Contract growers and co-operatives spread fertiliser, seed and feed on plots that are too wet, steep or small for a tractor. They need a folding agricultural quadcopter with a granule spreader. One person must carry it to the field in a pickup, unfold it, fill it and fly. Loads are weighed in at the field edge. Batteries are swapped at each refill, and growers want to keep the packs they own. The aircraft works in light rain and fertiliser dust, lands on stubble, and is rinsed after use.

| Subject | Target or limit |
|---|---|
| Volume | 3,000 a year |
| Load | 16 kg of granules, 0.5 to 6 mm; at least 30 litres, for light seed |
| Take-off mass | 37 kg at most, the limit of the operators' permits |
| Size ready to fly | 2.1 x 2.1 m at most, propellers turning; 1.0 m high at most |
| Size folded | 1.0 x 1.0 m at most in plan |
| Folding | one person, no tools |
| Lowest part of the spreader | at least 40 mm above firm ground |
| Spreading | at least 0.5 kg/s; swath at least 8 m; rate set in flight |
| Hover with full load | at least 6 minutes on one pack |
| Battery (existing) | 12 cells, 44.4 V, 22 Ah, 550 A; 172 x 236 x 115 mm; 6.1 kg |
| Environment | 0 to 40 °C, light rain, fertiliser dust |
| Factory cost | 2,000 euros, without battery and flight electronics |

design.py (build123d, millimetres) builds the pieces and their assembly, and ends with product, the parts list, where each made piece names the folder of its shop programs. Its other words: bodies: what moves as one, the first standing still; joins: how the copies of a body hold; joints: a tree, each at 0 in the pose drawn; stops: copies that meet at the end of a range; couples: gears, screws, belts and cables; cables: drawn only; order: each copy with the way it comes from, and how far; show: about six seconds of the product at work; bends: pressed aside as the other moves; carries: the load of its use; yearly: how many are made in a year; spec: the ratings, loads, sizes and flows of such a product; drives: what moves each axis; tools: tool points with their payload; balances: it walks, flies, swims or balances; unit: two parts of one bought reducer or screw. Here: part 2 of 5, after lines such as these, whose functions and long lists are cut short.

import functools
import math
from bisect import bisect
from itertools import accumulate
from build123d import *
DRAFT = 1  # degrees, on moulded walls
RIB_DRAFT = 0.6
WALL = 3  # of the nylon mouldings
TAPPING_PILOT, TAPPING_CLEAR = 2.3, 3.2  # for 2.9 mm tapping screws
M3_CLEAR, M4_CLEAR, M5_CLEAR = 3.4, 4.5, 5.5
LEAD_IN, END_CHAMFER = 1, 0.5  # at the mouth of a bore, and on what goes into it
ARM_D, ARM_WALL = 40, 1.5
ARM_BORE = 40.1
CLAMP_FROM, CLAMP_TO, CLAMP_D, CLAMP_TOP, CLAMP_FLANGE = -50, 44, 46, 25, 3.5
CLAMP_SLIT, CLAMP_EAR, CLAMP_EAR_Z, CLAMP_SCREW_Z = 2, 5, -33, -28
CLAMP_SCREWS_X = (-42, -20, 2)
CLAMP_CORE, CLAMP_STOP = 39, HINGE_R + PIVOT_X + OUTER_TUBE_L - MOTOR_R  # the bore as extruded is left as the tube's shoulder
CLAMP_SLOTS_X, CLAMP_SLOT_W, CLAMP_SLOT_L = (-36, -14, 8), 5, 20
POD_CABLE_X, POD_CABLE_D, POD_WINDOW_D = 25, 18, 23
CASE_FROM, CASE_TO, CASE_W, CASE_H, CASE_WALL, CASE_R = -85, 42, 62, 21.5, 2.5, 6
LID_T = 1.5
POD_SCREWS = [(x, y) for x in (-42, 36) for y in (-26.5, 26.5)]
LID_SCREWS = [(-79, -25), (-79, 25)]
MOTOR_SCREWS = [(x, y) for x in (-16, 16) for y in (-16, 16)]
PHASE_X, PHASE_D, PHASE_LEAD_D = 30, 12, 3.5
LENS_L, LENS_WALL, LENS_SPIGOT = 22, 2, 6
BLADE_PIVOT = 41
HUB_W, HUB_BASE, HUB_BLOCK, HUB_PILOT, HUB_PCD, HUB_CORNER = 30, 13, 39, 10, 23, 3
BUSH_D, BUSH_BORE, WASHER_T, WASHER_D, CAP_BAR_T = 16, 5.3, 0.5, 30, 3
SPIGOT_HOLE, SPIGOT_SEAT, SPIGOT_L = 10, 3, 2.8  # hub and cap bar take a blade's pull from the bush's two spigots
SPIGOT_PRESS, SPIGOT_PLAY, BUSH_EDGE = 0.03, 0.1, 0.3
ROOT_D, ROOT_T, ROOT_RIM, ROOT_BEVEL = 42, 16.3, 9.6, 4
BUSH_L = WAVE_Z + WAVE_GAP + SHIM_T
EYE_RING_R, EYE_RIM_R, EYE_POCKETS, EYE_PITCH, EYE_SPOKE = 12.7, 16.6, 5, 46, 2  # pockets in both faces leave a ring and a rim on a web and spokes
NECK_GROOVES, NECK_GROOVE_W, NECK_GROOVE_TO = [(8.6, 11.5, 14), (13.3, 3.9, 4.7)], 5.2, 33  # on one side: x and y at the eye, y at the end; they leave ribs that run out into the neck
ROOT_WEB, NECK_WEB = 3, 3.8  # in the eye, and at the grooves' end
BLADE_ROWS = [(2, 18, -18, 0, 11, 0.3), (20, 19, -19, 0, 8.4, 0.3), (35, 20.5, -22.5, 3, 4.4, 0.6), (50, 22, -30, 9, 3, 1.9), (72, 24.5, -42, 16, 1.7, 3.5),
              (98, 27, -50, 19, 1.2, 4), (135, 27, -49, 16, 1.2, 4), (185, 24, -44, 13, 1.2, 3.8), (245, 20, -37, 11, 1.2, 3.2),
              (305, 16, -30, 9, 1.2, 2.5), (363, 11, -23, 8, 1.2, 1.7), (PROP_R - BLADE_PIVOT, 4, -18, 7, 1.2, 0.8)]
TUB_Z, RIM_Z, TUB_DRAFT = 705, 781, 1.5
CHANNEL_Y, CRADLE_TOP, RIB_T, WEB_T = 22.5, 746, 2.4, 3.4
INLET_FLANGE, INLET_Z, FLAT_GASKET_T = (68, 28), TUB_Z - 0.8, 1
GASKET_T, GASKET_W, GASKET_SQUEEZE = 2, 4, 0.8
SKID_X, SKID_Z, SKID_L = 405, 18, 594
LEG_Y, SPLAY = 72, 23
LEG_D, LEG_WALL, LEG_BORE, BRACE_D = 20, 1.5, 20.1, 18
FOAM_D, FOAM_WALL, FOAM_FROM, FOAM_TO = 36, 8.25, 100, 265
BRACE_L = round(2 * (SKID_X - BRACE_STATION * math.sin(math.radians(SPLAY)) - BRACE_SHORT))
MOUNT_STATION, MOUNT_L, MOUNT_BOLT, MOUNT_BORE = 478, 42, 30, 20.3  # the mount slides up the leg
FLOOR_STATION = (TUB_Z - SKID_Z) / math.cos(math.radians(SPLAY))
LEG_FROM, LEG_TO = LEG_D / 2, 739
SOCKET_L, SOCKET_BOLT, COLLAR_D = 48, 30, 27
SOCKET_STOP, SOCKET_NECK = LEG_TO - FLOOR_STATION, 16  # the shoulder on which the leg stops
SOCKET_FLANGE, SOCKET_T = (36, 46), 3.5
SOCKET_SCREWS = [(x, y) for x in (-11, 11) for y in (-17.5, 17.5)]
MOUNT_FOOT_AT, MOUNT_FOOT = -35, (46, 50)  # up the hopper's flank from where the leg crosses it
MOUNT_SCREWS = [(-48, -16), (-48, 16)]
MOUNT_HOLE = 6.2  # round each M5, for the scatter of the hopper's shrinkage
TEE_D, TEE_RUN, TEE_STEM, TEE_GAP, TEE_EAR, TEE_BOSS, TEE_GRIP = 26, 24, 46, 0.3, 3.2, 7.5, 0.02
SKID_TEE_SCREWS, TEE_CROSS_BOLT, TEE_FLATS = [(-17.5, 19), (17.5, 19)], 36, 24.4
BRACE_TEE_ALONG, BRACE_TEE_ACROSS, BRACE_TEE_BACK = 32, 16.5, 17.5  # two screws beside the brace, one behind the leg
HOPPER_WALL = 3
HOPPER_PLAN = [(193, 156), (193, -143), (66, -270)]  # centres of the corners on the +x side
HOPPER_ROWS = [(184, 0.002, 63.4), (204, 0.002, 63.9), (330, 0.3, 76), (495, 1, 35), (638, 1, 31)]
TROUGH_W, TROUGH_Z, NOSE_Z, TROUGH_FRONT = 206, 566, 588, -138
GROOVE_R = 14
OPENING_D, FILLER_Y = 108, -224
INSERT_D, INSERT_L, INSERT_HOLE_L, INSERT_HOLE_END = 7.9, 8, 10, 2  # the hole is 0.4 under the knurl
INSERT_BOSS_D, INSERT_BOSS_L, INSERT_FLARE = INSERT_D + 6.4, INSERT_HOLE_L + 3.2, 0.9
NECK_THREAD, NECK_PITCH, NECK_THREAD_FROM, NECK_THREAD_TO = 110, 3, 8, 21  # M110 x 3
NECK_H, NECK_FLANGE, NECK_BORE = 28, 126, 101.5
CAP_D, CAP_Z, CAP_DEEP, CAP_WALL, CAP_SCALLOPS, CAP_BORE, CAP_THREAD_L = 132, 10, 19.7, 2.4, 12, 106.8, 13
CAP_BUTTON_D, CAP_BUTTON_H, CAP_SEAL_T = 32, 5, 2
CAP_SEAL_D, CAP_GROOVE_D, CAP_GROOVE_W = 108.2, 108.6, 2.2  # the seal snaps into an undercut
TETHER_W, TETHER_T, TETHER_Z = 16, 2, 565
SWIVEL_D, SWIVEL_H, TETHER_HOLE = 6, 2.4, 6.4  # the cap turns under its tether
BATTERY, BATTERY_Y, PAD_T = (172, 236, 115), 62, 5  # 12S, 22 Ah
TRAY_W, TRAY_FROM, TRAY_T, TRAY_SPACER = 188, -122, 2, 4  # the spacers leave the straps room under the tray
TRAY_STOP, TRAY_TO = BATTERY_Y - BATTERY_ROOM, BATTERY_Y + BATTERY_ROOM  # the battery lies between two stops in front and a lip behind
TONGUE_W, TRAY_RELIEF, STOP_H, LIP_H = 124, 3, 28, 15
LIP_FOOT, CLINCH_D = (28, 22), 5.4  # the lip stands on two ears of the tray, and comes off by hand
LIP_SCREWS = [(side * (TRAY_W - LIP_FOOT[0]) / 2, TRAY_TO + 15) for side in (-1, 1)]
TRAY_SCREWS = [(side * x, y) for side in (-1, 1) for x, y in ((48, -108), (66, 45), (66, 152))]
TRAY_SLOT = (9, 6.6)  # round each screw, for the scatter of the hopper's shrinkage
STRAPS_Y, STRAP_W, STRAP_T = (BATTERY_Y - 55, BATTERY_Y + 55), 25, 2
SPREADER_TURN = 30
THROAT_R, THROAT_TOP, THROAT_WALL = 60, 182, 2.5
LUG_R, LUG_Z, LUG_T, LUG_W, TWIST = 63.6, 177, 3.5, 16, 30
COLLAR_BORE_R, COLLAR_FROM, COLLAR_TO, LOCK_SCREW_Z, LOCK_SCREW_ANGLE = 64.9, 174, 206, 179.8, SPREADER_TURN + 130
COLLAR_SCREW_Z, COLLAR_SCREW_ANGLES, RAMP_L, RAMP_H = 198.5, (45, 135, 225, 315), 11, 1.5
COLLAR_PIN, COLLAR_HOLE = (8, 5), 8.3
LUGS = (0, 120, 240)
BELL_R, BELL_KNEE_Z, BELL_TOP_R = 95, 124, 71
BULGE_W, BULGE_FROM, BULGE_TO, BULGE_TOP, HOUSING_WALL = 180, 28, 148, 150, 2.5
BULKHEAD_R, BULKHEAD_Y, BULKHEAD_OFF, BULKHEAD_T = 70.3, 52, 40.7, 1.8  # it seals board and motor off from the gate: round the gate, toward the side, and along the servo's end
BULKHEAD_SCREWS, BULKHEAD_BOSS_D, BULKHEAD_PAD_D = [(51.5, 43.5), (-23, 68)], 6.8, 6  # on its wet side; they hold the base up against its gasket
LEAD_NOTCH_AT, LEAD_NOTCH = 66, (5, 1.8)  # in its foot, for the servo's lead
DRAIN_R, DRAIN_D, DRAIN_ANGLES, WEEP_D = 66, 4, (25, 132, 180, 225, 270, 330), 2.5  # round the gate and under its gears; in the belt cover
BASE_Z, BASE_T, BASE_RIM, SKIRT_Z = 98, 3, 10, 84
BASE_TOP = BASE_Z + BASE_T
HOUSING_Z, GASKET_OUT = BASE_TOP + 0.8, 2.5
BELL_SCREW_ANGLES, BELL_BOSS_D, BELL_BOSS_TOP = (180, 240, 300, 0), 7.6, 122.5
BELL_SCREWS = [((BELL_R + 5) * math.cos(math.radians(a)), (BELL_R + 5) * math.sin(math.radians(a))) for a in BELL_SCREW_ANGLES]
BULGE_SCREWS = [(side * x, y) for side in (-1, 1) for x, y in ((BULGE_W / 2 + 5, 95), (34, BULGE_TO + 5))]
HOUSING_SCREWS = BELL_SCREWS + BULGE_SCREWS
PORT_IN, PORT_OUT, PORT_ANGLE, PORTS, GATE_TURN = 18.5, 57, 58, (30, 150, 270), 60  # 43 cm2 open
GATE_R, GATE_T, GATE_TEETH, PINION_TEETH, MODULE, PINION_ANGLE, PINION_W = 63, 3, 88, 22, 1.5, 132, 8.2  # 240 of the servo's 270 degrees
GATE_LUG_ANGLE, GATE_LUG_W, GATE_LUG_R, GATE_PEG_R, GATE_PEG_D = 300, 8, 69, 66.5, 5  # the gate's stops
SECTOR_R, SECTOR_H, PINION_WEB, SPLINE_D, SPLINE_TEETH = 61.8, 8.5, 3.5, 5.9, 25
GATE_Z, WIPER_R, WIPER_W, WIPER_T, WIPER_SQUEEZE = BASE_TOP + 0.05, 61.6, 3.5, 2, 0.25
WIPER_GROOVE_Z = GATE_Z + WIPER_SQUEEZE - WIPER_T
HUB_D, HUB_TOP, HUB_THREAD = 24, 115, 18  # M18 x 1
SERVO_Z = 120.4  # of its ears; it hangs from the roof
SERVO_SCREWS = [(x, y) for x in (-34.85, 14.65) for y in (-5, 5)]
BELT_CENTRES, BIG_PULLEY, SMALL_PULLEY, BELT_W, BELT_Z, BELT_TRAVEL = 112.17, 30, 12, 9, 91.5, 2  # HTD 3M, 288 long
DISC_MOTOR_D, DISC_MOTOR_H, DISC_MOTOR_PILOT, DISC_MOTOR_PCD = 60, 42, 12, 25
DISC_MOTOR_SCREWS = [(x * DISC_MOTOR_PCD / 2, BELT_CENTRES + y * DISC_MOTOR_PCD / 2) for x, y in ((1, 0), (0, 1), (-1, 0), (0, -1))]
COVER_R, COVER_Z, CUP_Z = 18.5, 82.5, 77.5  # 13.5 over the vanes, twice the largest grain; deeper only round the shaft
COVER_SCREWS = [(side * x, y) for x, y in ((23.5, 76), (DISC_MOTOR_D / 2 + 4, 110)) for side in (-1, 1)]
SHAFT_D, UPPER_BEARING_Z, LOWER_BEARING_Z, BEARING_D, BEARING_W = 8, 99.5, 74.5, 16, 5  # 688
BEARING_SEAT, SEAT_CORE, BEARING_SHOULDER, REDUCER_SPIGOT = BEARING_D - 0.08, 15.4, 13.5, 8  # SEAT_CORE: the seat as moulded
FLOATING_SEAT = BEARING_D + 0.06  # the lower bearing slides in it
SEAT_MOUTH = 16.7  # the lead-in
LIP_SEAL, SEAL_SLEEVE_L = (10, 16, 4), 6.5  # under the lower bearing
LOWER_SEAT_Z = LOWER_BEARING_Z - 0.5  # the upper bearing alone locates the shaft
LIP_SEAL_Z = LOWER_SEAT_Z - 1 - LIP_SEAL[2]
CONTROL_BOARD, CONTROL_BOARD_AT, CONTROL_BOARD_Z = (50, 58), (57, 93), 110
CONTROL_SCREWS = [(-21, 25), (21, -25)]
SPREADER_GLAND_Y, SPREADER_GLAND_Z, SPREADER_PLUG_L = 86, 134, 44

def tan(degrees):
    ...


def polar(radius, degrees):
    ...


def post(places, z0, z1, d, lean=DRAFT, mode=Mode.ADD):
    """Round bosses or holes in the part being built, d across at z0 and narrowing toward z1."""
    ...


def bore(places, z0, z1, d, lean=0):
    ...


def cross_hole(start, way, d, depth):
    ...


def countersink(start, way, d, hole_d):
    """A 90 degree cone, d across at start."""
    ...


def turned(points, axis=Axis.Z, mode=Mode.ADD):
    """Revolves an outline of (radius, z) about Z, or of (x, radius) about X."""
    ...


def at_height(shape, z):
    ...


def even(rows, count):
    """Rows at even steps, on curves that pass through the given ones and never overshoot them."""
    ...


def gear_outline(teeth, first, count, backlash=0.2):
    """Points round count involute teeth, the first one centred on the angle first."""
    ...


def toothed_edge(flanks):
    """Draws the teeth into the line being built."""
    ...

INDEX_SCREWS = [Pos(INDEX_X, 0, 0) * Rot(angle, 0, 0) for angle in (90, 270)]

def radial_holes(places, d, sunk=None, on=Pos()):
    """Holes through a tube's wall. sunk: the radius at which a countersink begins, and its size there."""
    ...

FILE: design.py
# Motor pods

def clamp_profile():
    with BuildSketch() as profile:
        Circle(CLAMP_D / 2)
        with Locations((0, CLAMP_TOP - CLAMP_FLANGE / 2)):
            Rectangle(CASE_W, CLAMP_FLANGE)
        with Locations((0, CLAMP_D / 2 - 4)):
            Rectangle(28, 6)
        with Locations((0, CLAMP_EAR_Z + 7)):
            Rectangle(CLAMP_SLIT + 2 * CLAMP_EAR, 14)
        Circle(CLAMP_CORE / 2, mode=Mode.SUBTRACT)
    return profile.sketch


def make_pod_clamp():
    with BuildPart() as clamp:
        extrude(Plane.YZ.offset(CLAMP_FROM) * clamp_profile(), CLAMP_TO - CLAMP_FROM, dir=(1, 0, 0))
        cross_hole((CLAMP_FROM, 0, 0), (1, 0, 0), ARM_BORE, CLAMP_STOP - CLAMP_FROM)
        countersink((CLAMP_FROM, 0, 0), (1, 0, 0), ARM_BORE + 2 * LEAD_IN, ARM_BORE)
        radial_holes(INDEX_SCREWS, 3)  # M3
        Box(200, CLAMP_SLIT, -CLAMP_EAR_Z, align=(Align.CENTER, Align.CENTER, Align.MAX), mode=Mode.SUBTRACT)
        with BuildSketch(Plane.XZ):
            with Locations(*[(x, 0) for x in CLAMP_SLOTS_X]):
                SlotOverall(CLAMP_SLOT_L, CLAMP_SLOT_W, rotation=90)
        extrude(amount=CLAMP_D, both=True, mode=Mode.SUBTRACT)
        bore(POD_SCREWS, CLAMP_TOP, CLAMP_TOP - CLAMP_FLANGE, M3_CLEAR)
        bore([(POD_CABLE_X, 0)], CLAMP_TOP, 10, POD_WINDOW_D)
        for x in CLAMP_SCREWS_X:
            cross_hole((x, 0, CLAMP_SCREW_Z), (0, -1, 0), M3_CLEAR, 10)
            cross_hole((x, 0, CLAMP_SCREW_Z), (0, 1, 0), 3, 10)  # M3
    return clamp.part


def case_outline(inset=0.0):
    with BuildSketch() as outline:
        with Locations(((CASE_FROM + CASE_TO) / 2, 0)):
            RectangleRounded(CASE_TO - CASE_FROM - 2 * inset, CASE_W - 2 * inset, CASE_R - inset)
    return outline.sketch


def make_controller_lid():
    with BuildPart() as lid:
        with BuildSketch():
            add(case_outline())
            with Locations(*POD_SCREWS, *LID_SCREWS):
                Circle(M3_CLEAR / 2, mode=Mode.SUBTRACT)
            with Locations((POD_CABLE_X, 0)):
                Circle(POD_CABLE_D / 2, mode=Mode.SUBTRACT)
        extrude(amount=LID_T)
    return lid.part


def make_controller_case(moulded=False):
    """Holds the speed controller and carries the motor."""
    deep = CASE_H - CASE_WALL
    with BuildPart() as room:
        with BuildSketch():
            add(case_outline(CASE_WALL))
            for x, y in POD_SCREWS + LID_SCREWS:  # screw pads, run into the walls
                corner = x < CASE_FROM + 10 or x > CASE_TO - 10
                with Locations((x + math.copysign(6.5, x) * corner, y + math.copysign(6.5, y))):
                    RectangleRounded(20 if corner else 7, 20, 3.4, mode=Mode.SUBTRACT)
        extrude(amount=deep, taper=2.5)
    with BuildPart() as case:
        extrude(case_outline(), CASE_H, taper=1.5)
        fillet(at_height(case.part, CASE_H), 2)
        add(room.part, mode=Mode.SUBTRACT)
        if not moulded:
            bore(POD_SCREWS + LID_SCREWS, 0, 10, 3)  # M3
            bore(MOTOR_SCREWS, deep, CASE_H, M4_CLEAR)
            bore([(PHASE_X, 0)], deep, CASE_H, PHASE_D)
    return case.part


def make_lamp_lens():
    r, spigot = ARM_D / 2, CLAMP_CORE / 2
    with BuildPart() as lens:
        with BuildSketch():
            Polygon((-LENS_SPIGOT, r - LENS_WALL), (4, r - LENS_WALL - 0.2), (4, r - LENS_WALL - 1), (LENS_L - LENS_WALL - 3, r - LENS_WALL - 1.4), (LENS_L - LENS_WALL, r - LENS_WALL - 5),
                    (LENS_L - LENS_WALL, 0), (LENS_L, 0), (LENS_L, r - 5.6), (LENS_L - 4.2, r - 0.6), (2.5, r + 0.2), (2.5, CLAMP_D / 2 - 0.1), (0, CLAMP_D / 2), (0, spigot - 0.03), (-LENS_SPIGOT, spigot - 0.14), align=None)
        revolve(axis=Axis.X)
    return lens.part


# Propellers

HUB_SCREWS = [polar(HUB_PCD / 2, angle) for angle in (45, 135, 225, 315)]
PIVOTS = [(BLADE_PIVOT, 0), (-BLADE_PIVOT, 0)]


def hub_outline():
    with BuildSketch() as outline:
        SlotCenterToCenter(2 * BLADE_PIVOT, HUB_W)
    return outline.sketch


def make_propeller_hub():
    with BuildPart() as hub:
        extrude(hub_outline(), HUB_BASE)
        with BuildSketch(Plane.XY.offset(HUB_BASE)):
            RectangleRounded(HUB_BLOCK, HUB_W, HUB_CORNER)
        extrude(amount=BUSH_L)
        bore([(0, 0)], 0, HUB_BASE + BUSH_L, HUB_PILOT)
        bore(HUB_SCREWS, 0, HUB_BASE + BUSH_L, M4_CLEAR)
        bore(PIVOTS, 0, HUB_BASE, 5)  # M5
        bore(PIVOTS, HUB_BASE, HUB_BASE - SPIGOT_SEAT, SPIGOT_HOLE)
    return hub.part


def make_cap_bar():
    with BuildPart() as bar:
        with BuildSketch():
            add(hub_outline())
            with Locations(*HUB_SCREWS):
                Circle(M4_CLEAR / 2, mode=Mode.SUBTRACT)
            with Locations(*PIVOTS):
                Circle(SPIGOT_HOLE / 2, mode=Mode.SUBTRACT)
        extrude(amount=CAP_BAR_T)
    return bar.part


def make_blade_bush():
    """Pressed into the hub; its upper spigot stands in the cap bar, so that the bolt only clamps."""
    lower, upper, top, edge = (SPIGOT_HOLE + SPIGOT_PRESS) / 2, (SPIGOT_HOLE - SPIGOT_PLAY) / 2, BUSH_L + SPIGOT_L, BUSH_EDGE
    with BuildPart() as bush:
        turned([(BUSH_BORE / 2, -SPIGOT_L), (lower - edge, -SPIGOT_L), (lower, edge - SPIGOT_L), (lower, 0), (BUSH_D / 2, 0), (BUSH_D / 2, BUSH_L - edge), (BUSH_D / 2 - edge, BUSH_L),
                (upper, BUSH_L), (upper, top - edge), (upper - edge, top), (BUSH_BORE / 2, top)])
    return bush.part


@functools.cache
def blade_rows():
    return even(BLADE_ROWS, 29)


def blade_section(x, lead, trail, pitch, edge, hump):
    """A flat-bottomed aerofoil, sheared to its pitch, with rounded edges."""
    at = lambda y, lift: Vector(x, y, y * tan(pitch) + lift)
    chord = lambda u, lift: at(lead - edge / 4 + (trail - lead + edge / 2) * u, lift)
    back = [chord(u, edge / 2 + hump * 2.6 * math.sqrt(u) * (1 - u)) for u in (0, 0.04, 0.12, 0.25, 0.42, 0.6, 0.8, 1)]
    under = [chord(1, -edge / 2), chord(0, -edge / 2)]
    return Wire([Edge.make_spline(back, parameters=[0, 0.06, 0.14, 0.27, 0.43, 0.61, 0.8, 1]), Edge.make_spline([back[-1], at(trail, 0), under[0]], parameters=[0, 0.5, 1]),
                 Edge.make_line(*under), Edge.make_spline([under[1], at(lead, 0), back[0]], parameters=[0, 0.5, 1])])


@functools.cache
def make_ccw_blade():
    """The eye bears the blade's 4.7 kN at full speed with 58 MPa at the hole (20 in a loaded hover); its ribs run out into the neck."""
    r, half, hole, first = ROOT_D / 2, ROOT_T / 2, BUSH_D / 2 + 0.1, 180 - EYE_POCKETS * EYE_PITCH / 2
    eye = [(hole + half * tan(RIB_DRAFT), half), (r - ROOT_BEVEL, half), (r - ROOT_RIM / 2 * tan(DRAFT), ROOT_RIM / 2)]
    with BuildPart() as pockets:
        with BuildSketch(Plane.XY.offset(half)) as plan:
            Circle(EYE_RIM_R)
            Circle(EYE_RING_R, mode=Mode.SUBTRACT)
            Polygon((0, 0), polar(ROOT_D, -first), (ROOT_D, 0), polar(ROOT_D, first), align=None, mode=Mode.SUBTRACT)
            with PolarLocations(EYE_RING_R, EYE_POCKETS + 1, first, EYE_POCKETS * EYE_PITCH, endpoint=True):
                Rectangle(EYE_RING_R, EYE_SPOKE, mode=Mode.SUBTRACT)
            fillet(plan.vertices(), 1)
            for x, y, end in NECK_GROOVES:
                for side in (1, -1):
                    SlotCenterPoint(((x + NECK_GROOVE_TO) / 2, side * (y + end) / 2), (NECK_GROOVE_TO, side * end), NECK_GROOVE_W)
        extrude(amount=ROOT_WEB / 2 - half, taper=DRAFT)
        with BuildSketch(Plane.XZ):
            Polygon((EYE_RIM_R, 0), (ROOT_D, 0), (ROOT_D, NECK_WEB / 2), (NECK_GROOVE_TO, NECK_WEB / 2), (EYE_RIM_R, ROOT_WEB / 2), align=None)
        extrude(amount=r, both=True, mode=Mode.SUBTRACT)
        mirror(about=Plane.XY)
    with BuildPart() as blade:
        add(Solid.make_loft([blade_section(*row) for row in blade_rows()]))
        bore([(0, 0)], -10, 10, BUSH_D + 4)
        turned([(hole, 0), *eye, (r, 0), *[(x, -z) for x, z in eye[::-1]]])
        add(pockets.part, mode=Mode.SUBTRACT)
    return blade.part


def make_cw_blade():
    with BuildPart() as blade:
        add(mirror(make_ccw_blade(), Plane.XZ, mode=Mode.PRIVATE))
    return blade.part


# Landing gear

LEGS = [(turn, y) for turn in (0, 180) for y in (-LEG_Y, LEG_Y)]
FLOOR = Plane((0, 0, 0), x_dir=(1, 0, -tan(SPLAY)), z_dir=(tan(SPLAY), 0, 1))  # the fuselage's underside, as a leg socket sees it
BRACE_ANGLE = 90 - SPLAY


def leg_place(turn=0, y=0.0):
    """Z runs up the leg from the skid's axis, X points outward."""
    return Rot(0, 0, turn) * Pos(SKID_X, y, SKID_Z) * Rot(0, -SPLAY, 0)


def tube_stock(d, wall, length):
    with BuildPart() as tube:
        with BuildSketch():
            Circle(d / 2)
            Circle(d / 2 - wall, mode=Mode.SUBTRACT)
        extrude(amount=length)
    return tube.part


LEG_BOLTS = (FLOOR_STATION - SOCKET_BOLT, MOUNT_STATION - MOUNT_BOLT)


def make_leg():
    with BuildPart() as leg:
        add(tube_stock(LEG_D, LEG_WALL, LEG_TO - LEG_FROM))
        for station in LEG_BOLTS:
            cross_hole((0, -LEG_D, station - LEG_FROM), (0, 1, 0), M4_CLEAR, 2 * LEG_D)
        cross_hole((-LEG_D, 0, TEE_CROSS_BOLT - LEG_FROM), (1, 0, 0), M3_CLEAR, 2 * LEG_D)
    return leg.part


def make_skid():
    return tube_stock(LEG_D, LEG_WALL, SKID_L)


def make_brace():
    return tube_stock(BRACE_D, LEG_WALL, BRACE_L)


def make_skid_sleeve():
    return tube_stock(FOAM_D, FOAM_WALL, FOAM_TO - FOAM_FROM)


def leaning_plate(face, size, at=0.0):
    """A plate under a slanted face; its edges run along the leg, with draft."""
    with BuildPart() as plate:
        for drop, less in ((0, 0), (SOCKET_T / face.z_dir.Z, 0.4)):
            with BuildSketch(Plane(face.origin - Vector(0, 0, drop), face.x_dir, face.z_dir)):
                with Locations((at, 0)):
                    RectangleRounded(size[0] - less, size[1] - less, 5 - less / 2)
        loft(ruled=True)
    return plate.part


def leg_bore(length, bolt, end, d, moulded):
    if moulded:
        bore([(0, 0)], -length, end, LEG_BORE - 0.3, RIB_DRAFT)
    else:
        bore([(0, 0)], -length, end, d)
        cross_hole((0, -LEG_D, -bolt), (0, 1, 0), M4_CLEAR, 2 * LEG_D)


def make_leg_socket(moulded=False):
    with BuildPart() as gussets:
        for z, thick, wide in ((-2, 3, SOCKET_FLANGE[1] - 2), (-22, 2.4, COLLAR_D - 3)):
            with BuildSketch(Plane.XY.offset(z)):
                Rectangle(thick, wide)
        loft(ruled=True)
    with BuildPart() as socket:
        add(gussets.part)
        post([(0, 0)], 8, -SOCKET_L, COLLAR_D, RIB_DRAFT)
        split(bisect_by=FLOOR, keep=Keep.BOTTOM)
        add(leaning_plate(FLOOR, SOCKET_FLANGE))
        leg_bore(SOCKET_L, SOCKET_BOLT, SOCKET_STOP, LEG_BORE, moulded)
        bore([(0, 0)], SOCKET_STOP, 10, SOCKET_NECK, RIB_DRAFT)
        if not moulded:
            bore([(0, 0)], SOCKET_STOP, SOCKET_STOP + 2, LEG_BORE, 59)  # the shoulder is the drill's cone
            countersink((0, 0, -SOCKET_L), (0, 0, 1), LEG_BORE + 2 * LEAD_IN, LEG_BORE)
        for x, y in SOCKET_SCREWS * (not moulded):
            cross_hole(FLOOR.from_local_coords((x, y, 1)), -FLOOR.z_dir, M4_CLEAR, SOCKET_T + 2)
    return socket.part


def mount_face():
    """The hopper's slope, with its inserts flush in it, as a hopper mount sees it."""
    return Plane((leg_place() * Pos(0, 0, MOUNT_STATION)).inverse() * hopper_slope().location)


def make_hopper_mount(moulded=False):
    face = mount_face()
    toe = face.from_local_coords((MOUNT_FOOT_AT - MOUNT_FOOT[0] / 2 + 3, 0, -SOCKET_T / 2))
    with BuildPart() as web:
        with BuildSketch(Plane.XZ):
            Polygon((0, 0), (-12, -1), (toe.X, toe.Z), (toe.X + 6, -MOUNT_L + 1), (0, -MOUNT_L + 1), align=None)
        extrude(amount=3, both=True)
        with BuildSketch():
            Rectangle(160, 3.8)
        extrude(amount=-MOUNT_L, taper=RIB_DRAFT, mode=Mode.INTERSECT)
    with BuildPart() as mount:
        add(leaning_plate(face, MOUNT_FOOT, MOUNT_FOOT_AT))
        split(bisect_by=Plane.XY, keep=Keep.BOTTOM)
        post([(0, 0)], 0, -MOUNT_L, COLLAR_D, RIB_DRAFT)
        add(web.part)
        leg_bore(MOUNT_L, MOUNT_BOLT, 10, MOUNT_BORE, moulded)
        if not moulded:
            countersink((0, 0, 0), (0, 0, -1), MOUNT_BORE + 2 * LEAD_IN, MOUNT_BORE)
        for x, y in MOUNT_SCREWS * (not moulded):
            cross_hole(face.from_local_coords((x, y, 1)), -face.z_dir, MOUNT_HOLE, SOCKET_T + 2)
    return mount.part


def tee_shell(d, start, end):
    """Half a sleeve along X with drafted ends."""
    with BuildPart() as shell:
        add(Solid.make_cylinder(d / 2, end - start, Plane.YZ.offset(start)))
        with BuildSketch(Plane.XY.offset(TEE_GAP)):
            with Locations(((start + end) / 2, 0)):
                Rectangle(end - start, d + 4)
        extrude(amount=d, taper=DRAFT, mode=Mode.INTERSECT)
    return shell.part


def tee_half(angle, stem_d, heads, bosses):
    """Half of a split tee: the run lies along X, the stem at angle to it. Tapping screws draw two halves together across a gap."""
    with BuildPart() as half:
        add(tee_shell(TEE_D, -TEE_RUN, TEE_RUN))
        add(Rot(0, 0, angle) * tee_shell(stem_d + TEE_D - LEG_D, 0, TEE_STEM))
        with BuildSketch(Plane.XY.offset(TEE_GAP)):
            for x, y in heads + bosses:  # each ear runs into the nearer sleeve
                toward = angle if y > 0 else 0
                across = Vector(x, y).rotate(Axis.Z, -toward).Y
                with Locations(Location((x, y), (0, 0, toward))):
                    with Locations((0, -math.copysign(4, across))):
                        RectangleRounded(14, 18, 4.5)
        extrude(amount=TEE_EAR, taper=DRAFT)
        cross_hole((-TEE_RUN - 1, 0, 0), (1, 0, 0), LEG_D - TEE_GRIP, 2 * TEE_RUN + 2)
        cross_hole((0, 0, 0), polar(1, angle), stem_d - TEE_GRIP, TEE_STEM + 1)
        if heads:
            bore(heads, 0, TEE_GAP + TEE_EAR, TAPPING_CLEAR)
        if bosses:
            post(bosses, TEE_GAP + TEE_EAR, TEE_BOSS, 6.6)
            bore(bosses, 0, TEE_BOSS, TAPPING_PILOT)
    return half.part


def make_skid_tee():
    with BuildPart() as half:
        add(tee_half(90, LEG_D, SKID_TEE_SCREWS[:1], SKID_TEE_SCREWS[1:]))
        bore([(0, TEE_CROSS_BOLT)], 0, TEE_D, M3_CLEAR)
        bore([(0, TEE_CROSS_BOLT)], TEE_D / 2, TEE_FLATS / 2, 8, 5)
    return half.part


BRACE_TEE_SCREWS = [tuple(Vector(BRACE_TEE_ALONG, y).rotate(Axis.Z, BRACE_ANGLE))[:2] for y in (-BRACE_TEE_ACROSS, BRACE_TEE_ACROSS)] + [(0, -BRACE_TEE_BACK)]


def make_brace_tee_a():
    return tee_half(BRACE_ANGLE, BRACE_D, BRACE_TEE_SCREWS, [])


def make_brace_tee_b():
    with BuildPart() as half:
        add(mirror(tee_half(BRACE_ANGLE, BRACE_D, [], BRACE_TEE_SCREWS), Plane.YZ, mode=Mode.PRIVATE))
    return half.part


# Hopper and what it carries

def hopper_slope():
    """The hopper's +x flank below its widest line: the origin is where the legs' plane crosses it, X runs uphill, Z points into the hopper."""
    (x0, z0), (x1, z1) = [(HOPPER_PLAN[0][0] * size + corner, z) for z, size, corner in HOPPER_ROWS[2:4]]
    run = (x1 - x0) / (z1 - z0)
    z = (SKID_X + SKID_Z * tan(SPLAY) - x0 + z0 * run) / (run + tan(SPLAY))
    return Plane((x0 + (z - z0) * run, 0, z), x_dir=(run, 0, 1), z_dir=(-1, 0, run))


def hopper_groove(inset):
    """The way that a leg takes through the shoulder, round the leg's axis."""
    r = GROOVE_R + inset
    x, y = polar(r, 95)
    with BuildPart() as groove:
        with BuildSketch(Plane.XY.offset(MOUNT_STATION - 40)):
            with BuildLine():
                ThreePointArc((x, y), (-r, 0), (x, -y))
                Polyline((x, -y), (120, -y - (120 - x) * tan(5)), (120, y + (120 - x) * tan(5)), (x, y))
            make_face()
        extrude(amount=300)
    return groove.part


def nose_front():
    """Where the cap's tether is screwed on; Z points out of the hopper."""
    (z0, _, r0), (z1, _, r1) = HOPPER_ROWS[3:]
    run = (r0 - r1) / (z1 - z0)
    return Plane((0, HOPPER_PLAN[2][1] - r0 + (TETHER_Z - z0) * run, TETHER_Z), x_dir=(1, 0, 0), z_dir=(0, -1, run))


def mount_insert_places():
    return [Rot(0, 0, turn) * Pos(0, leg, 0) * hopper_slope().location * Pos(x, y) * Rot(180, 0, 0) for turn, leg in LEGS for x, y in MOUNT_SCREWS]


OUTLET_SLOPE = (HOPPER_ROWS[1][2] - HOPPER_ROWS[0][2]) / (HOPPER_ROWS[1][0] - HOPPER_ROWS[0][0])
OUTLET_R = HOPPER_ROWS[0][2] + OUTLET_SLOPE * (COLLAR_SCREW_Z - HOPPER_ROWS[0][0]) + HOPPER_ROWS[0][1] * sum(HOPPER_PLAN[0]) / math.sqrt(2)  # at the collar's screws


def round_outlet(radius):
    """Places for the collar's screws; Z points out of the hopper."""
    return [Rot(0, 0, angle) * Plane((OUTLET_R, 0, COLLAR_SCREW_Z), x_dir=(0, 1, 0), z_dir=(1, 0, -OUTLET_SLOPE)).offset(radius - OUTLET_R).location for angle in COLLAR_SCREW_ANGLES]


def insert_places():
    return mount_insert_places() + [Pos(x, y, TROUGH_Z) for x, y in TRAY_SCREWS] + round_outlet(OUTLET_R) + [nose_front().location]


@functools.cache
def hopper_body(inset=0.0):
    """The hopper as a solid; with inset, the room inside its wall."""
    bottom, top = HOPPER_ROWS[0][0] + inset, HOPPER_ROWS[-1][0] - inset
    plan = HOPPER_PLAN + [(-x, y) for x, y in HOPPER_PLAN[::-1]]
    heights = [bottom, HOPPER_ROWS[1][0] + inset * 0.25, HOPPER_ROWS[2][0] + inset * 0.65, HOPPER_ROWS[3][0] + inset * 0.33, top]
    with BuildPart() as trough:
        with BuildSketch(Plane.YZ):
            Polygon((-400, NOSE_Z - inset), (TROUGH_FRONT - 12 - inset * 0.6, NOSE_Z - inset), (TROUGH_FRONT - inset * 0.6, TROUGH_Z - inset), (300, TROUGH_Z - inset), (300, 700), (-400, 700), align=None)
        extrude(amount=200, both=True)
        with BuildSketch(Plane.XZ):
            half = TROUGH_W / 2 + inset
            Polygon((-half + 2, TROUGH_Z - 20), (half - 2, TROUGH_Z - 20), (half + 12, 695), (-half - 12, 695), align=None)
        extrude(amount=500, both=True, mode=Mode.INTERSECT)
        fillet([e for e in trough.edges().filter_by(Axis.X) if abs(e.center().Y - TROUGH_FRONT) < 30], 10)
        fillet([e for e in trough.edges() if e.center().Z < NOSE_Z + 1 and abs(e.center().X) > 50 and abs(e.center().Y + 50) < 340], 6 + inset)
    with BuildPart() as hopper:
        for z, (_, size, corner) in zip(heights, HOPPER_ROWS):
            with BuildSketch(Plane.XY.offset(z)):
                Polygon(*[(x * size, y * size) for x, y in plan[::-1]], align=None)
                offset(amount=corner - inset)
        loft(ruled=True)
        fillet(at_height(hopper.part, heights[3]), 24 - inset)
        fillet(at_height(hopper.part, bottom), 6 - inset)
        add(trough.part, mode=Mode.SUBTRACT)
        fillet({*hopper.edges(Select.NEW), *at_height(hopper.part, top)}, 10 - inset)
        add([leg_place(*leg) * hopper_groove(inset) for leg in LEGS], mode=Mode.SUBTRACT)
        fillet(hopper.edges(Select.NEW), 6 - inset)
    return hopper.part


def insert_hole():
    """Deeper than its insert, with room for the melt."""
    with BuildPart() as hole:
        post([(0, 0)], 1, -INSERT_HOLE_L, INSERT_D, 0)
        fillet(at_height(hole.part, -INSERT_HOLE_L), INSERT_HOLE_END)
    return hole.part


def insert_boss():
    """What the powder lays over a pin; it flares into the wall."""
    r, end = INSERT_BOSS_D / 2, -INSERT_BOSS_L
    with BuildPart() as boss:
        turned([(0, -HOPPER_WALL / 2), (r + INSERT_FLARE, -HOPPER_WALL / 2), (r + INSERT_FLARE, -HOPPER_WALL), (r, -HOPPER_WALL - 2.2), (r, end), (0, end)])
        fillet(at_height(boss.part, end), INSERT_HOLE_END + HOPPER_WALL)
    return boss.part


def neck_fill():
    """In the neck, the powder also fills the tight corners beside and under a boss."""
    with BuildPart() as fill:
        post([(0, -0.5)], 0.4 - HOPPER_WALL, -2 * HOPPER_WALL, INSERT_BOSS_D + 3.4, 40)
        split(bisect_by=Plane.XZ.offset(-5), keep=Keep.TOP)
    return fill.part


def make_hopper():
    boss, corner, pocket = insert_boss(), neck_fill(), insert_hole()
    with BuildPart() as hopper:
        add(hopper_body())
        add(hopper_body(HOPPER_WALL), mode=Mode.SUBTRACT)
        add([place * boss for place in insert_places()])
        add([place * corner for place in round_outlet(OUTLET_R)])
        bore([(0, 0)], HOPPER_ROWS[0][0] - 1, HOPPER_ROWS[0][0] + 5, OPENING_D)
        bore([(0, FILLER_Y)], NOSE_Z + 1, NOSE_Z - 5, OPENING_D)
        add([place * pocket for place in insert_places()], mode=Mode.SUBTRACT)
    return hopper.part


def make_filler_neck(moulded=False):
    """Spin-welded into the hopper's nose; a piece of its own, so that its thread can be cut."""
    r, bore_r, pilot = NECK_THREAD / 2, NECK_BORE / 2, OPENING_D / 2 - 0.2
    outside = [(r + 0.5, WALL), (r + 0.2, NECK_THREAD_TO + 1), (CAP_BORE / 2 + 0.2, NECK_THREAD_TO + 2), (CAP_BORE / 2, NECK_H)] if moulded else [
        (r + 0.5, WALL), (r + 0.5, WALL + 0.5), (r, WALL + 1), (r, NECK_THREAD_TO), (CAP_BORE / 2 - 0.2, NECK_THREAD_TO + 1.8), (CAP_BORE / 2 - 0.2, NECK_H)]
    with BuildPart() as neck:
        turned([(bore_r + 0.5, -HOPPER_WALL), (pilot - 0.3, -HOPPER_WALL), (pilot, 0), (NECK_FLANGE / 2, 0), (NECK_FLANGE / 2 - 0.1, WALL), *outside, (bore_r, NECK_H)])
    return neck.part


def cap_outline(inset):
    with BuildSketch() as outline:
        Circle(CAP_D / 2 - inset)
        with PolarLocations(CAP_D / 2 + 22.5, CAP_SCALLOPS, 15):
            Circle(25 + inset, mode=Mode.SUBTRACT)
    return outline.sketch


def make_filler_cap(moulded=False):
    top, groove = CAP_DEEP + CAP_WALL, CAP_DEEP - CAP_GROOVE_W
    with BuildPart() as cap:
        extrude(cap_outline(0), top, taper=2)  # the grip
        chamfer(at_height(cap.part, top), 1)
        extrude(cap_outline(CAP_WALL), CAP_DEEP, taper=2, mode=Mode.SUBTRACT)
        thread = [(CAP_BORE / 2 - 0.4, CAP_DEEP), (CAP_BORE / 2 - 0.1, 0)] if moulded else [
            (CAP_GROOVE_D / 2, CAP_DEEP), (CAP_GROOVE_D / 2, groove), (CAP_BORE / 2, groove), (CAP_BORE / 2, CAP_THREAD_L + 1.6), (NECK_THREAD / 2, CAP_THREAD_L), (NECK_THREAD / 2, 0)]
        turned([*thread, (NECK_THREAD / 2 + 2.2, 0), (NECK_THREAD / 2 + 2.6, CAP_DEEP)])
        with BuildSketch(Plane.XY.offset(top)):  # a ring and five spokes stiffen the top
            Circle(50)
            Circle(48, mode=Mode.SUBTRACT)
            with PolarLocations(32, 5, 90):
                Rectangle(34, 2)
        extrude(amount=1.2)
        post([(0, 0)], top, top + CAP_BUTTON_H, CAP_BUTTON_D, 5)
        bore([(0, 0)], CAP_DEEP, CAP_DEEP + CAP_BUTTON_H, CAP_BUTTON_D - 2 * CAP_WALL, 5)
        post([(0, 0)], CAP_DEEP + CAP_BUTTON_H, CAP_DEEP - 3, 6.5)
        post([(0, 0)], top + CAP_BUTTON_H, top + CAP_BUTTON_H + SWIVEL_H, SWIVEL_D)
        bore([(0, 0)], top + CAP_BUTTON_H + SWIVEL_H, CAP_DEEP - 0.5, TAPPING_PILOT)
    return cap.part


def make_cap_seal():
    with BuildPart() as seal:
        with BuildSketch():
            Circle(CAP_SEAL_D / 2)
            Circle(NECK_BORE / 2 - 1.5, mode=Mode.SUBTRACT)
        extrude(amount=CAP_SEAL_T)
    return seal.part


TETHER_TOP = NOSE_Z + CAP_Z + CAP_DEEP + CAP_WALL + CAP_BUTTON_H


def make_tether():
    face, half = nose_front(), TETHER_T / 2
    low, high = [face.from_local_coords((0, y, half)) for y in (-9, 12)]
    with BuildPart() as tether:
        with BuildSketch(Plane.YZ):
            with BuildLine():
                top = Line((FILLER_Y + 9, TETHER_TOP + half), (FILLER_Y - 18, TETHER_TOP + half))
                foot = Line((high.Y, high.Z), (low.Y, low.Z))
                Spline(top @ 1, (FILLER_Y - 62, TETHER_TOP + 9), (FILLER_Y - 90, TETHER_TOP - 16), foot @ 0, tangents=(top % 1, foot % 0))
            trace(line_width=TETHER_T)
        extrude(amount=TETHER_W / 2, both=True)
        bore([(0, FILLER_Y)], TETHER_TOP - 1, TETHER_TOP + 3, TETHER_HOLE)
        cross_hole(face.offset(-1).origin, (0, -1, 0), M5_CLEAR, 5)
    return tether.part


def tray_holes():
    with BuildSketch() as holes:
        with Locations(*TRAY_SCREWS):
            SlotOverall(*TRAY_SLOT, rotation=90)
        with Locations(*LIP_SCREWS):
            Circle(CLINCH_D / 2)
        with Locations(*[(side * (BATTERY[0] + STRAP_T) / 2, y) for side in (-1, 1) for y in STRAPS_Y]):
            SlotOverall(STRAP_W + 6, 2 * STRAP_T, rotation=90)
        for side in (-1, 1):
            with Locations(*[(side * 32, y) for y in range(-84, 140, 18)]):
                SlotOverall(52, 6, rotation=side * 30)
    return holes.sketch

def tray_tongue():
    """The tray's flat front end, between the stops."""
    with BuildSketch() as tongue:
        with Locations((0, TRAY_FROM)):
            Rectangle(TONGUE_W, TRAY_STOP + 2 * TRAY_T - TRAY_FROM, align=(Align.CENTER, Align.MIN))
        fillet(tongue.vertices().group_by(Axis.Y)[0], 10)
    return tongue.sketch


def tray_tail():
    """The tray's flat rear end, with the two ears that carry the lip."""
    with BuildSketch() as tail:
        with Locations((0, TRAY_TO - 6 * TRAY_T)):
            Rectangle(TRAY_W, 6 * TRAY_T + LIP_FOOT[1], align=(Align.CENTER, Align.MIN))
        with Locations((0, TRAY_TO + 2 * TRAY_T)):
            Rectangle(TRAY_W - 2 * LIP_FOOT[0], LIP_FOOT[1], align=(Align.CENTER, Align.MIN), mode=Mode.SUBTRACT)
        fillet(tail.vertices().group_by(Axis.Y)[-1], 5)
    return tail.sketch


def make_battery_tray():
    with BuildPart() as tray:
        with BuildSketch(Plane.YZ) as side:
            for inset, mode in ((0, Mode.ADD), (TRAY_T, Mode.SUBTRACT)):
                with BuildSketch(mode=mode) as bend:
                    with Locations((BATTERY_Y, inset)):
                        Rectangle(TRAY_TO - TRAY_STOP + 2 * (TRAY_T - inset), STOP_H, align=(Align.CENTER, Align.MIN))
                    fillet(bend.vertices().group_by(Axis.Y)[0], 2 * TRAY_T - inset)
        extrude(side.sketch, TRAY_W / 2, both=True)
        with Locations((0, TRAY_TO, -1)):
            Box(TRAY_W, 4 * TRAY_T, STOP_H + 2, align=(Align.CENTER, Align.CENTER, Align.MIN), mode=Mode.SUBTRACT)
        with Locations((0, TRAY_STOP, 0)):
            Box(TONGUE_W + 2 * TRAY_RELIEF, 4 * TRAY_T, STOP_H, align=(Align.CENTER, Align.CENTER, Align.MIN), mode=Mode.SUBTRACT)
        extrude(tray_tongue(), TRAY_T)
        extrude(tray_tail(), TRAY_T, dir=(0, 0, 1))
        extrude(tray_holes(), TRAY_T, dir=(0, 0, 1), mode=Mode.SUBTRACT)
    return tray.part


def make_battery_lip():
    """Screwed on by hand; without it a swollen pack slides out level."""
    foot = LIP_FOOT[1]
    with BuildPart() as lip:
        with BuildSketch(Plane.YZ) as side:
            Polygon((0, 0), (foot, 0), (foot, TRAY_T), (TRAY_T, TRAY_T), (TRAY_T, LIP_H - TRAY_T), (0, LIP_H - TRAY_T), align=None)
            for corner, r in ((0, 1 + TRAY_T), (TRAY_T, 1)):
                fillet([v for v in side.vertices() if abs(v.X - corner) + abs(v.Y - corner) < 0.01], r)
        extrude(amount=TRAY_W / 2, both=True)
        with Locations((0, 2 * TRAY_T, 0)):
            Box(TRAY_W - 2 * LIP_FOOT[0], foot, 4 * TRAY_T, align=(Align.CENTER, Align.MIN, Align.CENTER), mode=Mode.SUBTRACT)
        fillet(lip.edges().filter_by(Axis.Z).group_by(Axis.Y)[-1], 5)
        bore([(x, y - TRAY_TO) for x, y in LIP_SCREWS], 0, TRAY_T, M4_CLEAR)
    return lip.part


def make_battery_pad():
    with BuildPart() as pad:
        with BuildSketch():
            RectangleRounded(BATTERY[0] - 12, BATTERY[1] - 30, 10)
            with Locations(*[(x, y - BATTERY_Y) for x, y in TRAY_SCREWS if y > 0]):
                Circle(6, mode=Mode.SUBTRACT)
            RectangleRounded(90, 140, 12, mode=Mode.SUBTRACT)
        extrude(amount=PAD_T)
    return pad.part


def collar_bore_r(z):
    return COLLAR_BORE_R + OUTLET_SLOPE * (z - LUG_Z)


COLLAR_PINS, COLLAR_HOLES = round_outlet(OUTLET_R), round_outlet(collar_bore_r(COLLAR_SCREW_Z) + WALL)


def make_outlet_collar(moulded=False):
    """It clears the hopper's neck by 1 all round, and hangs on four radial pins that are screwed to the neck's inserts, so that it is centred whatever the neck's size.
    The spreader's three lugs go in at the notches and turn clockwise, up a ramp, onto the ledge.
    The drive's reaction presses them on their stops, and the lock screw stands behind one of them."""
    notch = LUG_W / 2 + 1
    with BuildPart() as ways_in:
        for angle in LUGS:
            with BuildSketch(Plane.YZ.rotated((0, 0, SPREADER_TURN + TWIST + angle))):
                Polygon((notch, COLLAR_FROM), (notch, LUG_Z), (-notch - RAMP_L, LUG_Z), (-notch, LUG_Z - RAMP_H), (-notch, COLLAR_FROM), align=None)
            extrude(amount=COLLAR_BORE_R)
        turned([(0, COLLAR_FROM), (COLLAR_BORE_R - 0.2, COLLAR_FROM), (COLLAR_BORE_R - 0.1, LUG_Z), (0, LUG_Z)], mode=Mode.INTERSECT)
    with BuildPart() as collar:
        turned([(THROAT_R + 0.9, COLLAR_FROM), (collar_bore_r(COLLAR_FROM) + WALL, COLLAR_FROM), (collar_bore_r(COLLAR_TO) + WALL, COLLAR_TO), (collar_bore_r(COLLAR_TO) + LEAD_IN, COLLAR_TO),
                (collar_bore_r(COLLAR_TO - 2 * LEAD_IN), COLLAR_TO - 2 * LEAD_IN), (COLLAR_BORE_R, LUG_Z), (THROAT_R + 0.45, LUG_Z), (THROAT_R + 0.4, LUG_Z - RAMP_H)])
        add(ways_in.part, mode=Mode.SUBTRACT)
        with BuildSketch(Plane.XY.offset(LUG_Z)):  # the lugs' stops
            with PolarLocations(0, len(LUGS), SPREADER_TURN):
                with Locations((THROAT_R + 2.5, -(LUG_W + WALL) / 2 - 0.1)):
                    Rectangle(6, WALL)
            Circle(THROAT_R + 0.9, mode=Mode.SUBTRACT)
        extrude(amount=WALL)
        with BuildSketch(Plane.XY.offset(COLLAR_TO)):  # carries the lock screw's insert
            with PolarLocations(COLLAR_BORE_R + 3.3, 1, LOCK_SCREW_ANGLE):
                Rectangle(3, 11)
        extrude(amount=COLLAR_FROM - COLLAR_TO, taper=RIB_DRAFT)
        if not moulded:
            cross_hole((*polar(COLLAR_BORE_R - 1, LOCK_SCREW_ANGLE), LOCK_SCREW_Z), polar(1, LOCK_SCREW_ANGLE), 5, 8)
            for place in COLLAR_HOLES:
                cross_hole(place.position, -place.z_axis.direction, COLLAR_HOLE, 2 * WALL)
    return collar.part


def make_throat_gasket():
    with BuildPart() as gasket:
        with BuildSketch():
            Circle(THROAT_R + 0.5)
            Circle(OPENING_D / 2 + 0.5, mode=Mode.SUBTRACT)
        extrude(amount=3)
    return gasket.part


# Spreader

PINION_AT = polar(MODULE * (GATE_TEETH + PINION_TEETH) / 2, PINION_ANGLE)
SERVO_PLACE = Pos(*PINION_AT, SERVO_Z) * Rot(0, 0, PINION_ANGLE + 90) * Rot(180, 0, 0)
SERVO_POSTS = [tuple((SERVO_PLACE * Pos(x, y)).position)[:2] for x, y in SERVO_SCREWS]
CONTROL_POSTS = [(CONTROL_BOARD_AT[0] + x, CONTROL_BOARD_AT[1] + y) for x, y in CONTROL_SCREWS]
GATE_PEGS = [tuple(Vector(GATE_PEG_R, side * (GATE_LUG_W + GATE_PEG_D) / 2).rotate(Axis.Z, GATE_LUG_ANGLE + turn))[:2] for side, turn in ((-1, 0), (1, GATE_TURN))]
GLAND_WALL = Plane((BULGE_W / 2 - (SPREADER_GLAND_Z - HOUSING_Z) * tan(TUB_DRAFT), SPREADER_GLAND_Y, SPREADER_GLAND_Z), z_dir=(1, 0, tan(TUB_DRAFT)))


def bulge_outline(grow=0.0):
    with BuildSketch() as outline:
        with Locations((0, (BULGE_FROM + BULGE_TO) / 2)):
            Rectangle(BULGE_W + 2 * grow, BULGE_TO - BULGE_FROM + 2 * grow)
        fillet(outline.vertices().group_by(Axis.Y)[-1], 45 + grow)
        fillet(outline.vertices().group_by(Axis.Y)[0], 14 + grow)
    return outline.sketch


def spreader_outline(grow=0.0):
    with BuildSketch() as outline:
        Circle(BELL_R + grow)
        add(bulge_outline(grow))
    return outline.sketch


SERVO_END = Plane(polar(BULKHEAD_OFF, PINION_ANGLE - 90), x_dir=polar(1, PINION_ANGLE), z_dir=polar(1, PINION_ANGLE - 90))  # the bulkhead's middle there; X runs outward


def dry_room(grow=0.0):
    """The plan of what lies behind the bulkhead's middle, out past the housing's walls."""
    with BuildSketch() as room:
        with Locations((-BULGE_W, BULKHEAD_Y - grow)):
            Rectangle(2 * BULGE_W, BULGE_TO, align=Align.MIN)
        with PolarLocations(BULKHEAD_OFF - grow, 1, PINION_ANGLE - 90):
            Rectangle(2 * BULGE_W, 4 * BULGE_W, align=(Align.MIN, Align.CENTER), mode=Mode.INTERSECT)
        Circle(BULKHEAD_R - grow, mode=Mode.SUBTRACT)
    return room.sketch


def bulkhead():
    """It stands on the gasket. The servo's lead is set in its notch with sealant, which is not drawn."""
    with BuildPart() as wall:
        for side, mode in ((1, Mode.ADD), (-1, Mode.SUBTRACT)):
            extrude(Pos(0, 0, HOUSING_Z) * dry_room(side * BULKHEAD_T / 2), BULGE_TOP - HOUSING_Z, dir=(0, 0, 1), taper=-side * RIB_DRAFT, mode=mode)
        add(housing_body(HOUSING_WALL / 2), mode=Mode.INTERSECT)
        with BuildSketch(SERVO_END):
            with Locations((LEAD_NOTCH_AT, HOUSING_Z)):
                Rectangle(LEAD_NOTCH[0], 2 * LEAD_NOTCH[1])
        extrude(amount=BULKHEAD_T, both=True, mode=Mode.SUBTRACT)
    return wall.part


@functools.cache
def housing_body(inset=0.0):
    """A bell round the throat, and a bulge over servo, motor and board."""
    top = BULGE_TOP - inset
    with BuildPart() as body:
        extrude(Pos(0, 0, HOUSING_Z) * bulge_outline(-inset), top - HOUSING_Z, taper=TUB_DRAFT)
        fillet(at_height(body.part, top), 6 - inset)
        with BuildSketch(Plane.XZ) as bell:
            Polygon((0, HOUSING_Z), (BELL_R - inset, HOUSING_Z), (BELL_R - 1 - inset, BELL_KNEE_Z - inset * 0.4), (BELL_TOP_R - inset * 0.4, top), (0, top), align=None)
            fillet([v for v in bell.vertices() if v.X > 1 and v.Y > HOUSING_Z + 1], 12 - inset)
        revolve(axis=Axis.Z)
    return body.part


def make_spreader_housing(moulded=False):
    mouth, inner = GATE_Z + GATE_T + WIPER_T - WIPER_SQUEEZE, THROAT_R - THROAT_WALL
    with BuildPart() as lugs:
        with BuildSketch(Plane.XY.offset(LUG_Z)):
            with PolarLocations(THROAT_R + 3, len(LUGS)):
                Rectangle(10, LUG_W)
        extrude(amount=LUG_T, taper=DRAFT)
        turned([(THROAT_R - 1, LUG_Z), (LUG_R, LUG_Z), (LUG_R - 0.3, LUG_Z + LUG_T), (THROAT_R - 1, LUG_Z + LUG_T)], mode=Mode.INTERSECT)
    with BuildPart() as housing:
        add(housing_body())
        extrude(Pos(0, 0, HOUSING_Z) * spreader_outline(BASE_RIM), WALL)
        post(BELL_SCREWS, HOUSING_Z + WALL, BELL_BOSS_TOP, BELL_BOSS_D)  # screw bosses, each ribbed to the bell's flank
        with BuildSketch(Plane.XY.offset(HOUSING_Z + WALL)):
            with Locations(*[Rot(0, 0, angle) * Pos(BELL_R - 1, 0) for angle in BELL_SCREW_ANGLES]):
                Rectangle(BELL_BOSS_D, RIB_T)
        extrude(amount=BELL_BOSS_TOP - HOUSING_Z - WALL - 1, taper=RIB_DRAFT)
        add(housing_body(HOUSING_WALL), mode=Mode.SUBTRACT)
        turned([(0, mouth), (THROAT_R - 0.2, mouth), (THROAT_R + 0.3, BULGE_TOP - 1), (THROAT_R - 0.1, THROAT_TOP - 0.6), (THROAT_R - 0.6, THROAT_TOP), (0, THROAT_TOP)])
        add(lugs.part)
        add(bulkhead())
        turned([(0, mouth), (inner + 0.2, mouth), (inner - 0.7, THROAT_TOP), (0, THROAT_TOP)], mode=Mode.SUBTRACT)
        post(SERVO_POSTS, BULGE_TOP - 1, SERVO_Z, 6.8, RIB_DRAFT)
        with BuildSketch(Plane(SERVO_PLACE).offset(SERVO_Z - BULGE_TOP + 1)):  # ribs tie the servo's far posts to the bulkhead
            with Locations(*SERVO_SCREWS[:2]):
                Rectangle(BULKHEAD_OFF + SERVO_SCREWS[0][0], RIB_T, align=(Align.MAX, Align.CENTER))
        extrude(amount=BULGE_TOP - SERVO_Z - 2, taper=RIB_DRAFT)
        bore(SERVO_POSTS, SERVO_Z, SERVO_Z + 10, TAPPING_PILOT)
        post(BULKHEAD_SCREWS, BULGE_TOP - 1, HOUSING_Z, BULKHEAD_BOSS_D, RIB_DRAFT)
        with BuildSketch(Plane.XY.offset(BULGE_TOP - 1)):  # a rib ties each of these bosses to the bulkhead
            with Locations(*[Pos(x, y) * Rot(0, 0, angle) for (x, y), angle in zip(BULKHEAD_SCREWS, (90, PINION_ANGLE - 90))]):
                Rectangle(BULKHEAD_OFF, RIB_T, align=(Align.MIN, Align.CENTER))
            add(dry_room(), mode=Mode.SUBTRACT)
        extrude(amount=SERVO_Z - BULGE_TOP + 1, taper=RIB_DRAFT)
        bore(BULKHEAD_SCREWS, HOUSING_Z, HOUSING_Z + 7.5, TAPPING_PILOT)
        bore(BULGE_SCREWS, HOUSING_Z, HOUSING_Z + WALL, M3_CLEAR)
        bore(BELL_SCREWS, HOUSING_Z, BELL_BOSS_TOP, M3_CLEAR, -RIB_DRAFT)
        if not moulded:
            cross_hole(GLAND_WALL.offset(1).origin, -GLAND_WALL.z_dir, 12.2, 5)
    return housing.part


def make_housing_gasket():
    with BuildPart() as gasket:
        with BuildSketch():
            add(spreader_outline(GASKET_OUT - 0.5))
            add(spreader_outline(-HOUSING_WALL) - (dry_room(GASKET_W / 2) - dry_room(-GASKET_W / 2)), mode=Mode.SUBTRACT)
        extrude(amount=FLAT_GASKET_T)
    return gasket.part


def make_gate_wiper():
    """Soft felt, soaked in silicone oil so that it doesn't wick. One over the gate and one under it keep the throat's dust from the gears."""
    with BuildPart() as wiper:
        with BuildSketch():
            Circle(WIPER_R)
            Circle(WIPER_R - WIPER_W, mode=Mode.SUBTRACT)
        extrude(amount=WIPER_T)
    return wiper.part


def ports(turn):
    with BuildSketch() as sectors:
        for angle in PORTS:
            Polygon((0, 0), polar(80, angle + turn - PORT_ANGLE / 2), polar(80, angle + turn + PORT_ANGLE / 2), align=None)
        Circle(PORT_OUT, mode=Mode.INTERSECT)
        Circle(PORT_IN, mode=Mode.SUBTRACT)
    return sectors.sketch


def cover_outline(inset=0.0):
    with BuildSketch() as outline:
        with Locations((0, BELT_CENTRES / 2)):
            SlotCenterToCenter(BELT_CENTRES, 2 * (COVER_R - inset), rotation=90)
    return outline.sketch


def make_spreader_base(moulded=False):
    """The fixed outlet plate, with the guard skirt below it and the shaft's hub above."""
    with BuildPart() as skirt:
        for grow, lean, mode in ((0, DRAFT, Mode.ADD), (-HOUSING_WALL, -DRAFT, Mode.SUBTRACT)):
            extrude(Pos(0, 0, BASE_Z) * bulge_outline(grow), SKIRT_Z - BASE_Z, taper=lean, mode=mode)
            post([(0, 0)], BASE_Z, SKIRT_Z, 2 * (BELL_R + grow), lean, mode)
    with BuildPart() as base:
        extrude(Pos(0, 0, BASE_Z) * spreader_outline(BASE_RIM), HOUSING_Z - BASE_Z)
        extrude(Pos(0, 0, BASE_TOP) * spreader_outline(GASKET_OUT), 1, mode=Mode.SUBTRACT)  # the rim that stands is the gasket's stop
        post(BULKHEAD_SCREWS, BASE_TOP, HOUSING_Z, BULKHEAD_PAD_D)  # and so are these pads
        add(skirt.part)
        with BuildSketch(Plane.XY.offset(BASE_Z)):  # a bead backs the lower wiper's groove
            Circle(WIPER_R + 1.8)
            Circle(PORT_OUT, mode=Mode.SUBTRACT)
            add(cover_outline(-0.1), mode=Mode.SUBTRACT)
        extrude(amount=-1.2)
        with BuildSketch(Plane.XY.offset(WIPER_GROOVE_Z)):
            Circle(WIPER_R + 0.15)
            Circle(WIPER_R - WIPER_W - 0.15, mode=Mode.SUBTRACT)
        extrude(amount=WIPER_T, mode=Mode.SUBTRACT)
        with BuildSketch(Plane.XY.offset(BASE_Z)):
            add(ports(0))
            add(cover_outline(-0.1), mode=Mode.SUBTRACT)
            with Locations(*[polar(DRAIN_R, angle) for angle in DRAIN_ANGLES]):
                Circle(DRAIN_D / 2)
            with Locations(*HOUSING_SCREWS, *BULKHEAD_SCREWS):
                Circle(M3_CLEAR / 2)
            with Locations(*DISC_MOTOR_SCREWS):  # the motor slides to tension the belt
                SlotCenterToCenter(BELT_TRAVEL, M3_CLEAR, rotation=90)
            with Locations((0, BELT_CENTRES)):
                SlotCenterToCenter(BELT_TRAVEL, DISC_MOTOR_PILOT + 0.3, rotation=90)  # its pilot
        extrude(amount=HOUSING_Z - BASE_Z, mode=Mode.SUBTRACT)
        with BuildSketch(Plane.XY.offset(BASE_Z)):  # locates the belt cover
            add(cover_outline(2.1))
            add(cover_outline(3.6), mode=Mode.SUBTRACT)
            with Locations((0, BELT_CENTRES)):
                Rectangle(50, 50, mode=Mode.SUBTRACT)
        extrude(amount=-1.5)
        post([(0, 0)], BASE_TOP, HUB_TOP, HUB_D, RIB_DRAFT)
        post(GATE_PEGS, BASE_TOP, GATE_Z + GATE_T, GATE_PEG_D)
        post(COVER_SCREWS, BASE_TOP, BASE_TOP + 6, 6.4)
        bore(COVER_SCREWS, BASE_Z, BASE_Z + 7.5, TAPPING_PILOT)
        post(CONTROL_POSTS, BASE_TOP, CONTROL_BOARD_Z, 6.4)
        bore(CONTROL_POSTS, CONTROL_BOARD_Z, BASE_TOP, TAPPING_PILOT)
        bore([(0, 0)], BASE_Z, UPPER_BEARING_Z, BEARING_SHOULDER)
        bore([(0, 0)], UPPER_BEARING_Z, HUB_TOP, SEAT_CORE if moulded else BEARING_SEAT)
        bore([(0, 0)], HUB_TOP, UPPER_BEARING_Z + BEARING_W, *((17, RIB_DRAFT) if moulded else (HUB_THREAD,)))
        countersink((0, 0, UPPER_BEARING_Z + BEARING_W), (0, 0, -1), SEAT_MOUTH, SEAT_CORE)
    return base.part


def make_belt_cover(moulded=False):
    with BuildPart() as cup:
        post([(0, 0)], BASE_Z, CUP_Z, 2 * COVER_R)
        fillet(at_height(cup.part, CUP_Z), 3)
    with BuildPart() as cover:
        extrude(Pos(0, 0, BASE_Z) * cover_outline(), COVER_Z - BASE_Z, taper=DRAFT)
        fillet(at_height(cover.part, COVER_Z), 3)
        add(cup.part)
        with BuildSketch(Plane.XY.offset(BASE_Z)):
            for x, y in COVER_SCREWS[1::2]:
                SlotCenterPoint((0, y), (x, y), 9)
        extrude(amount=-WALL)
        extrude(Pos(0, 0, BASE_Z) * cover_outline(2), COVER_Z + 2.2 - BASE_Z, taper=DRAFT, mode=Mode.SUBTRACT)
        bore([(0, 0)], BASE_Z, CUP_Z + 2.2, 2 * (COVER_R - 2), DRAFT)
        post([(0, 0)], CUP_Z + 1, LIP_SEAL_Z, BEARING_D + 5)
        bore([(0, 0)], LOWER_SEAT_Z, CUP_Z + 3, SEAT_CORE if moulded else FLOATING_SEAT)
        countersink((0, 0, CUP_Z + 2.2), (0, 0, -1), SEAT_MOUTH, SEAT_CORE)
        bore([(0, 0)], LIP_SEAL_Z, LOWER_SEAT_Z, BEARING_SHOULDER)
        bore([(0, 0)], LIP_SEAL_Z, LIP_SEAL_Z + LIP_SEAL[2], BEARING_SEAT, RIB_DRAFT)
        countersink((0, 0, LIP_SEAL_Z), (0, 0, 1), SEAT_MOUTH, SEAT_CORE)
        bore(COVER_SCREWS, BASE_Z, BASE_Z - WALL, 3.2)
        bore([(0, BEARING_D / 2 + 5)], CUP_Z, CUP_Z + 3, WEEP_D)
    return cover.part


def make_gate():
    """Drawn shut, with its lug on the first peg; it is meshed so, and the servo takes its zero from there. Its toothed sector spans the gate's turn."""
    step = 360 / GATE_TEETH
    flanks = gear_outline(GATE_TEETH, PINION_ANGLE - 16.5 * step, 19)
    with BuildPart() as gate:
        with BuildSketch():
            with BuildLine():
                toothed_edge(flanks)
                Polyline(flanks[-1][1][-1], (0, 0), flanks[0][0][0])
            make_face()
            Circle(SECTOR_R, mode=Mode.SUBTRACT)
        extrude(amount=SECTOR_H)  # wide enough for the servo's stall
        with BuildSketch():
            Circle(GATE_R)
            with PolarLocations(GATE_R, 1, GATE_LUG_ANGLE):
                Rectangle(2 * (GATE_LUG_R - GATE_R), GATE_LUG_W)
            add(ports(-GATE_TURN), mode=Mode.SUBTRACT)
            Circle(HUB_D / 2 + 0.15, mode=Mode.SUBTRACT)
        extrude(amount=GATE_T)
    return gate.part


def spline_outline(play=0.0):
    """The 25-tooth spline of a standard servo."""
    with BuildSketch() as outline:
        Polygon(*[polar(SPLINE_D / 2 + play - 0.25 * (k % 2), k * 180 / SPLINE_TEETH) for k in range(2 * SPLINE_TEETH)], align=None)
    return outline.sketch
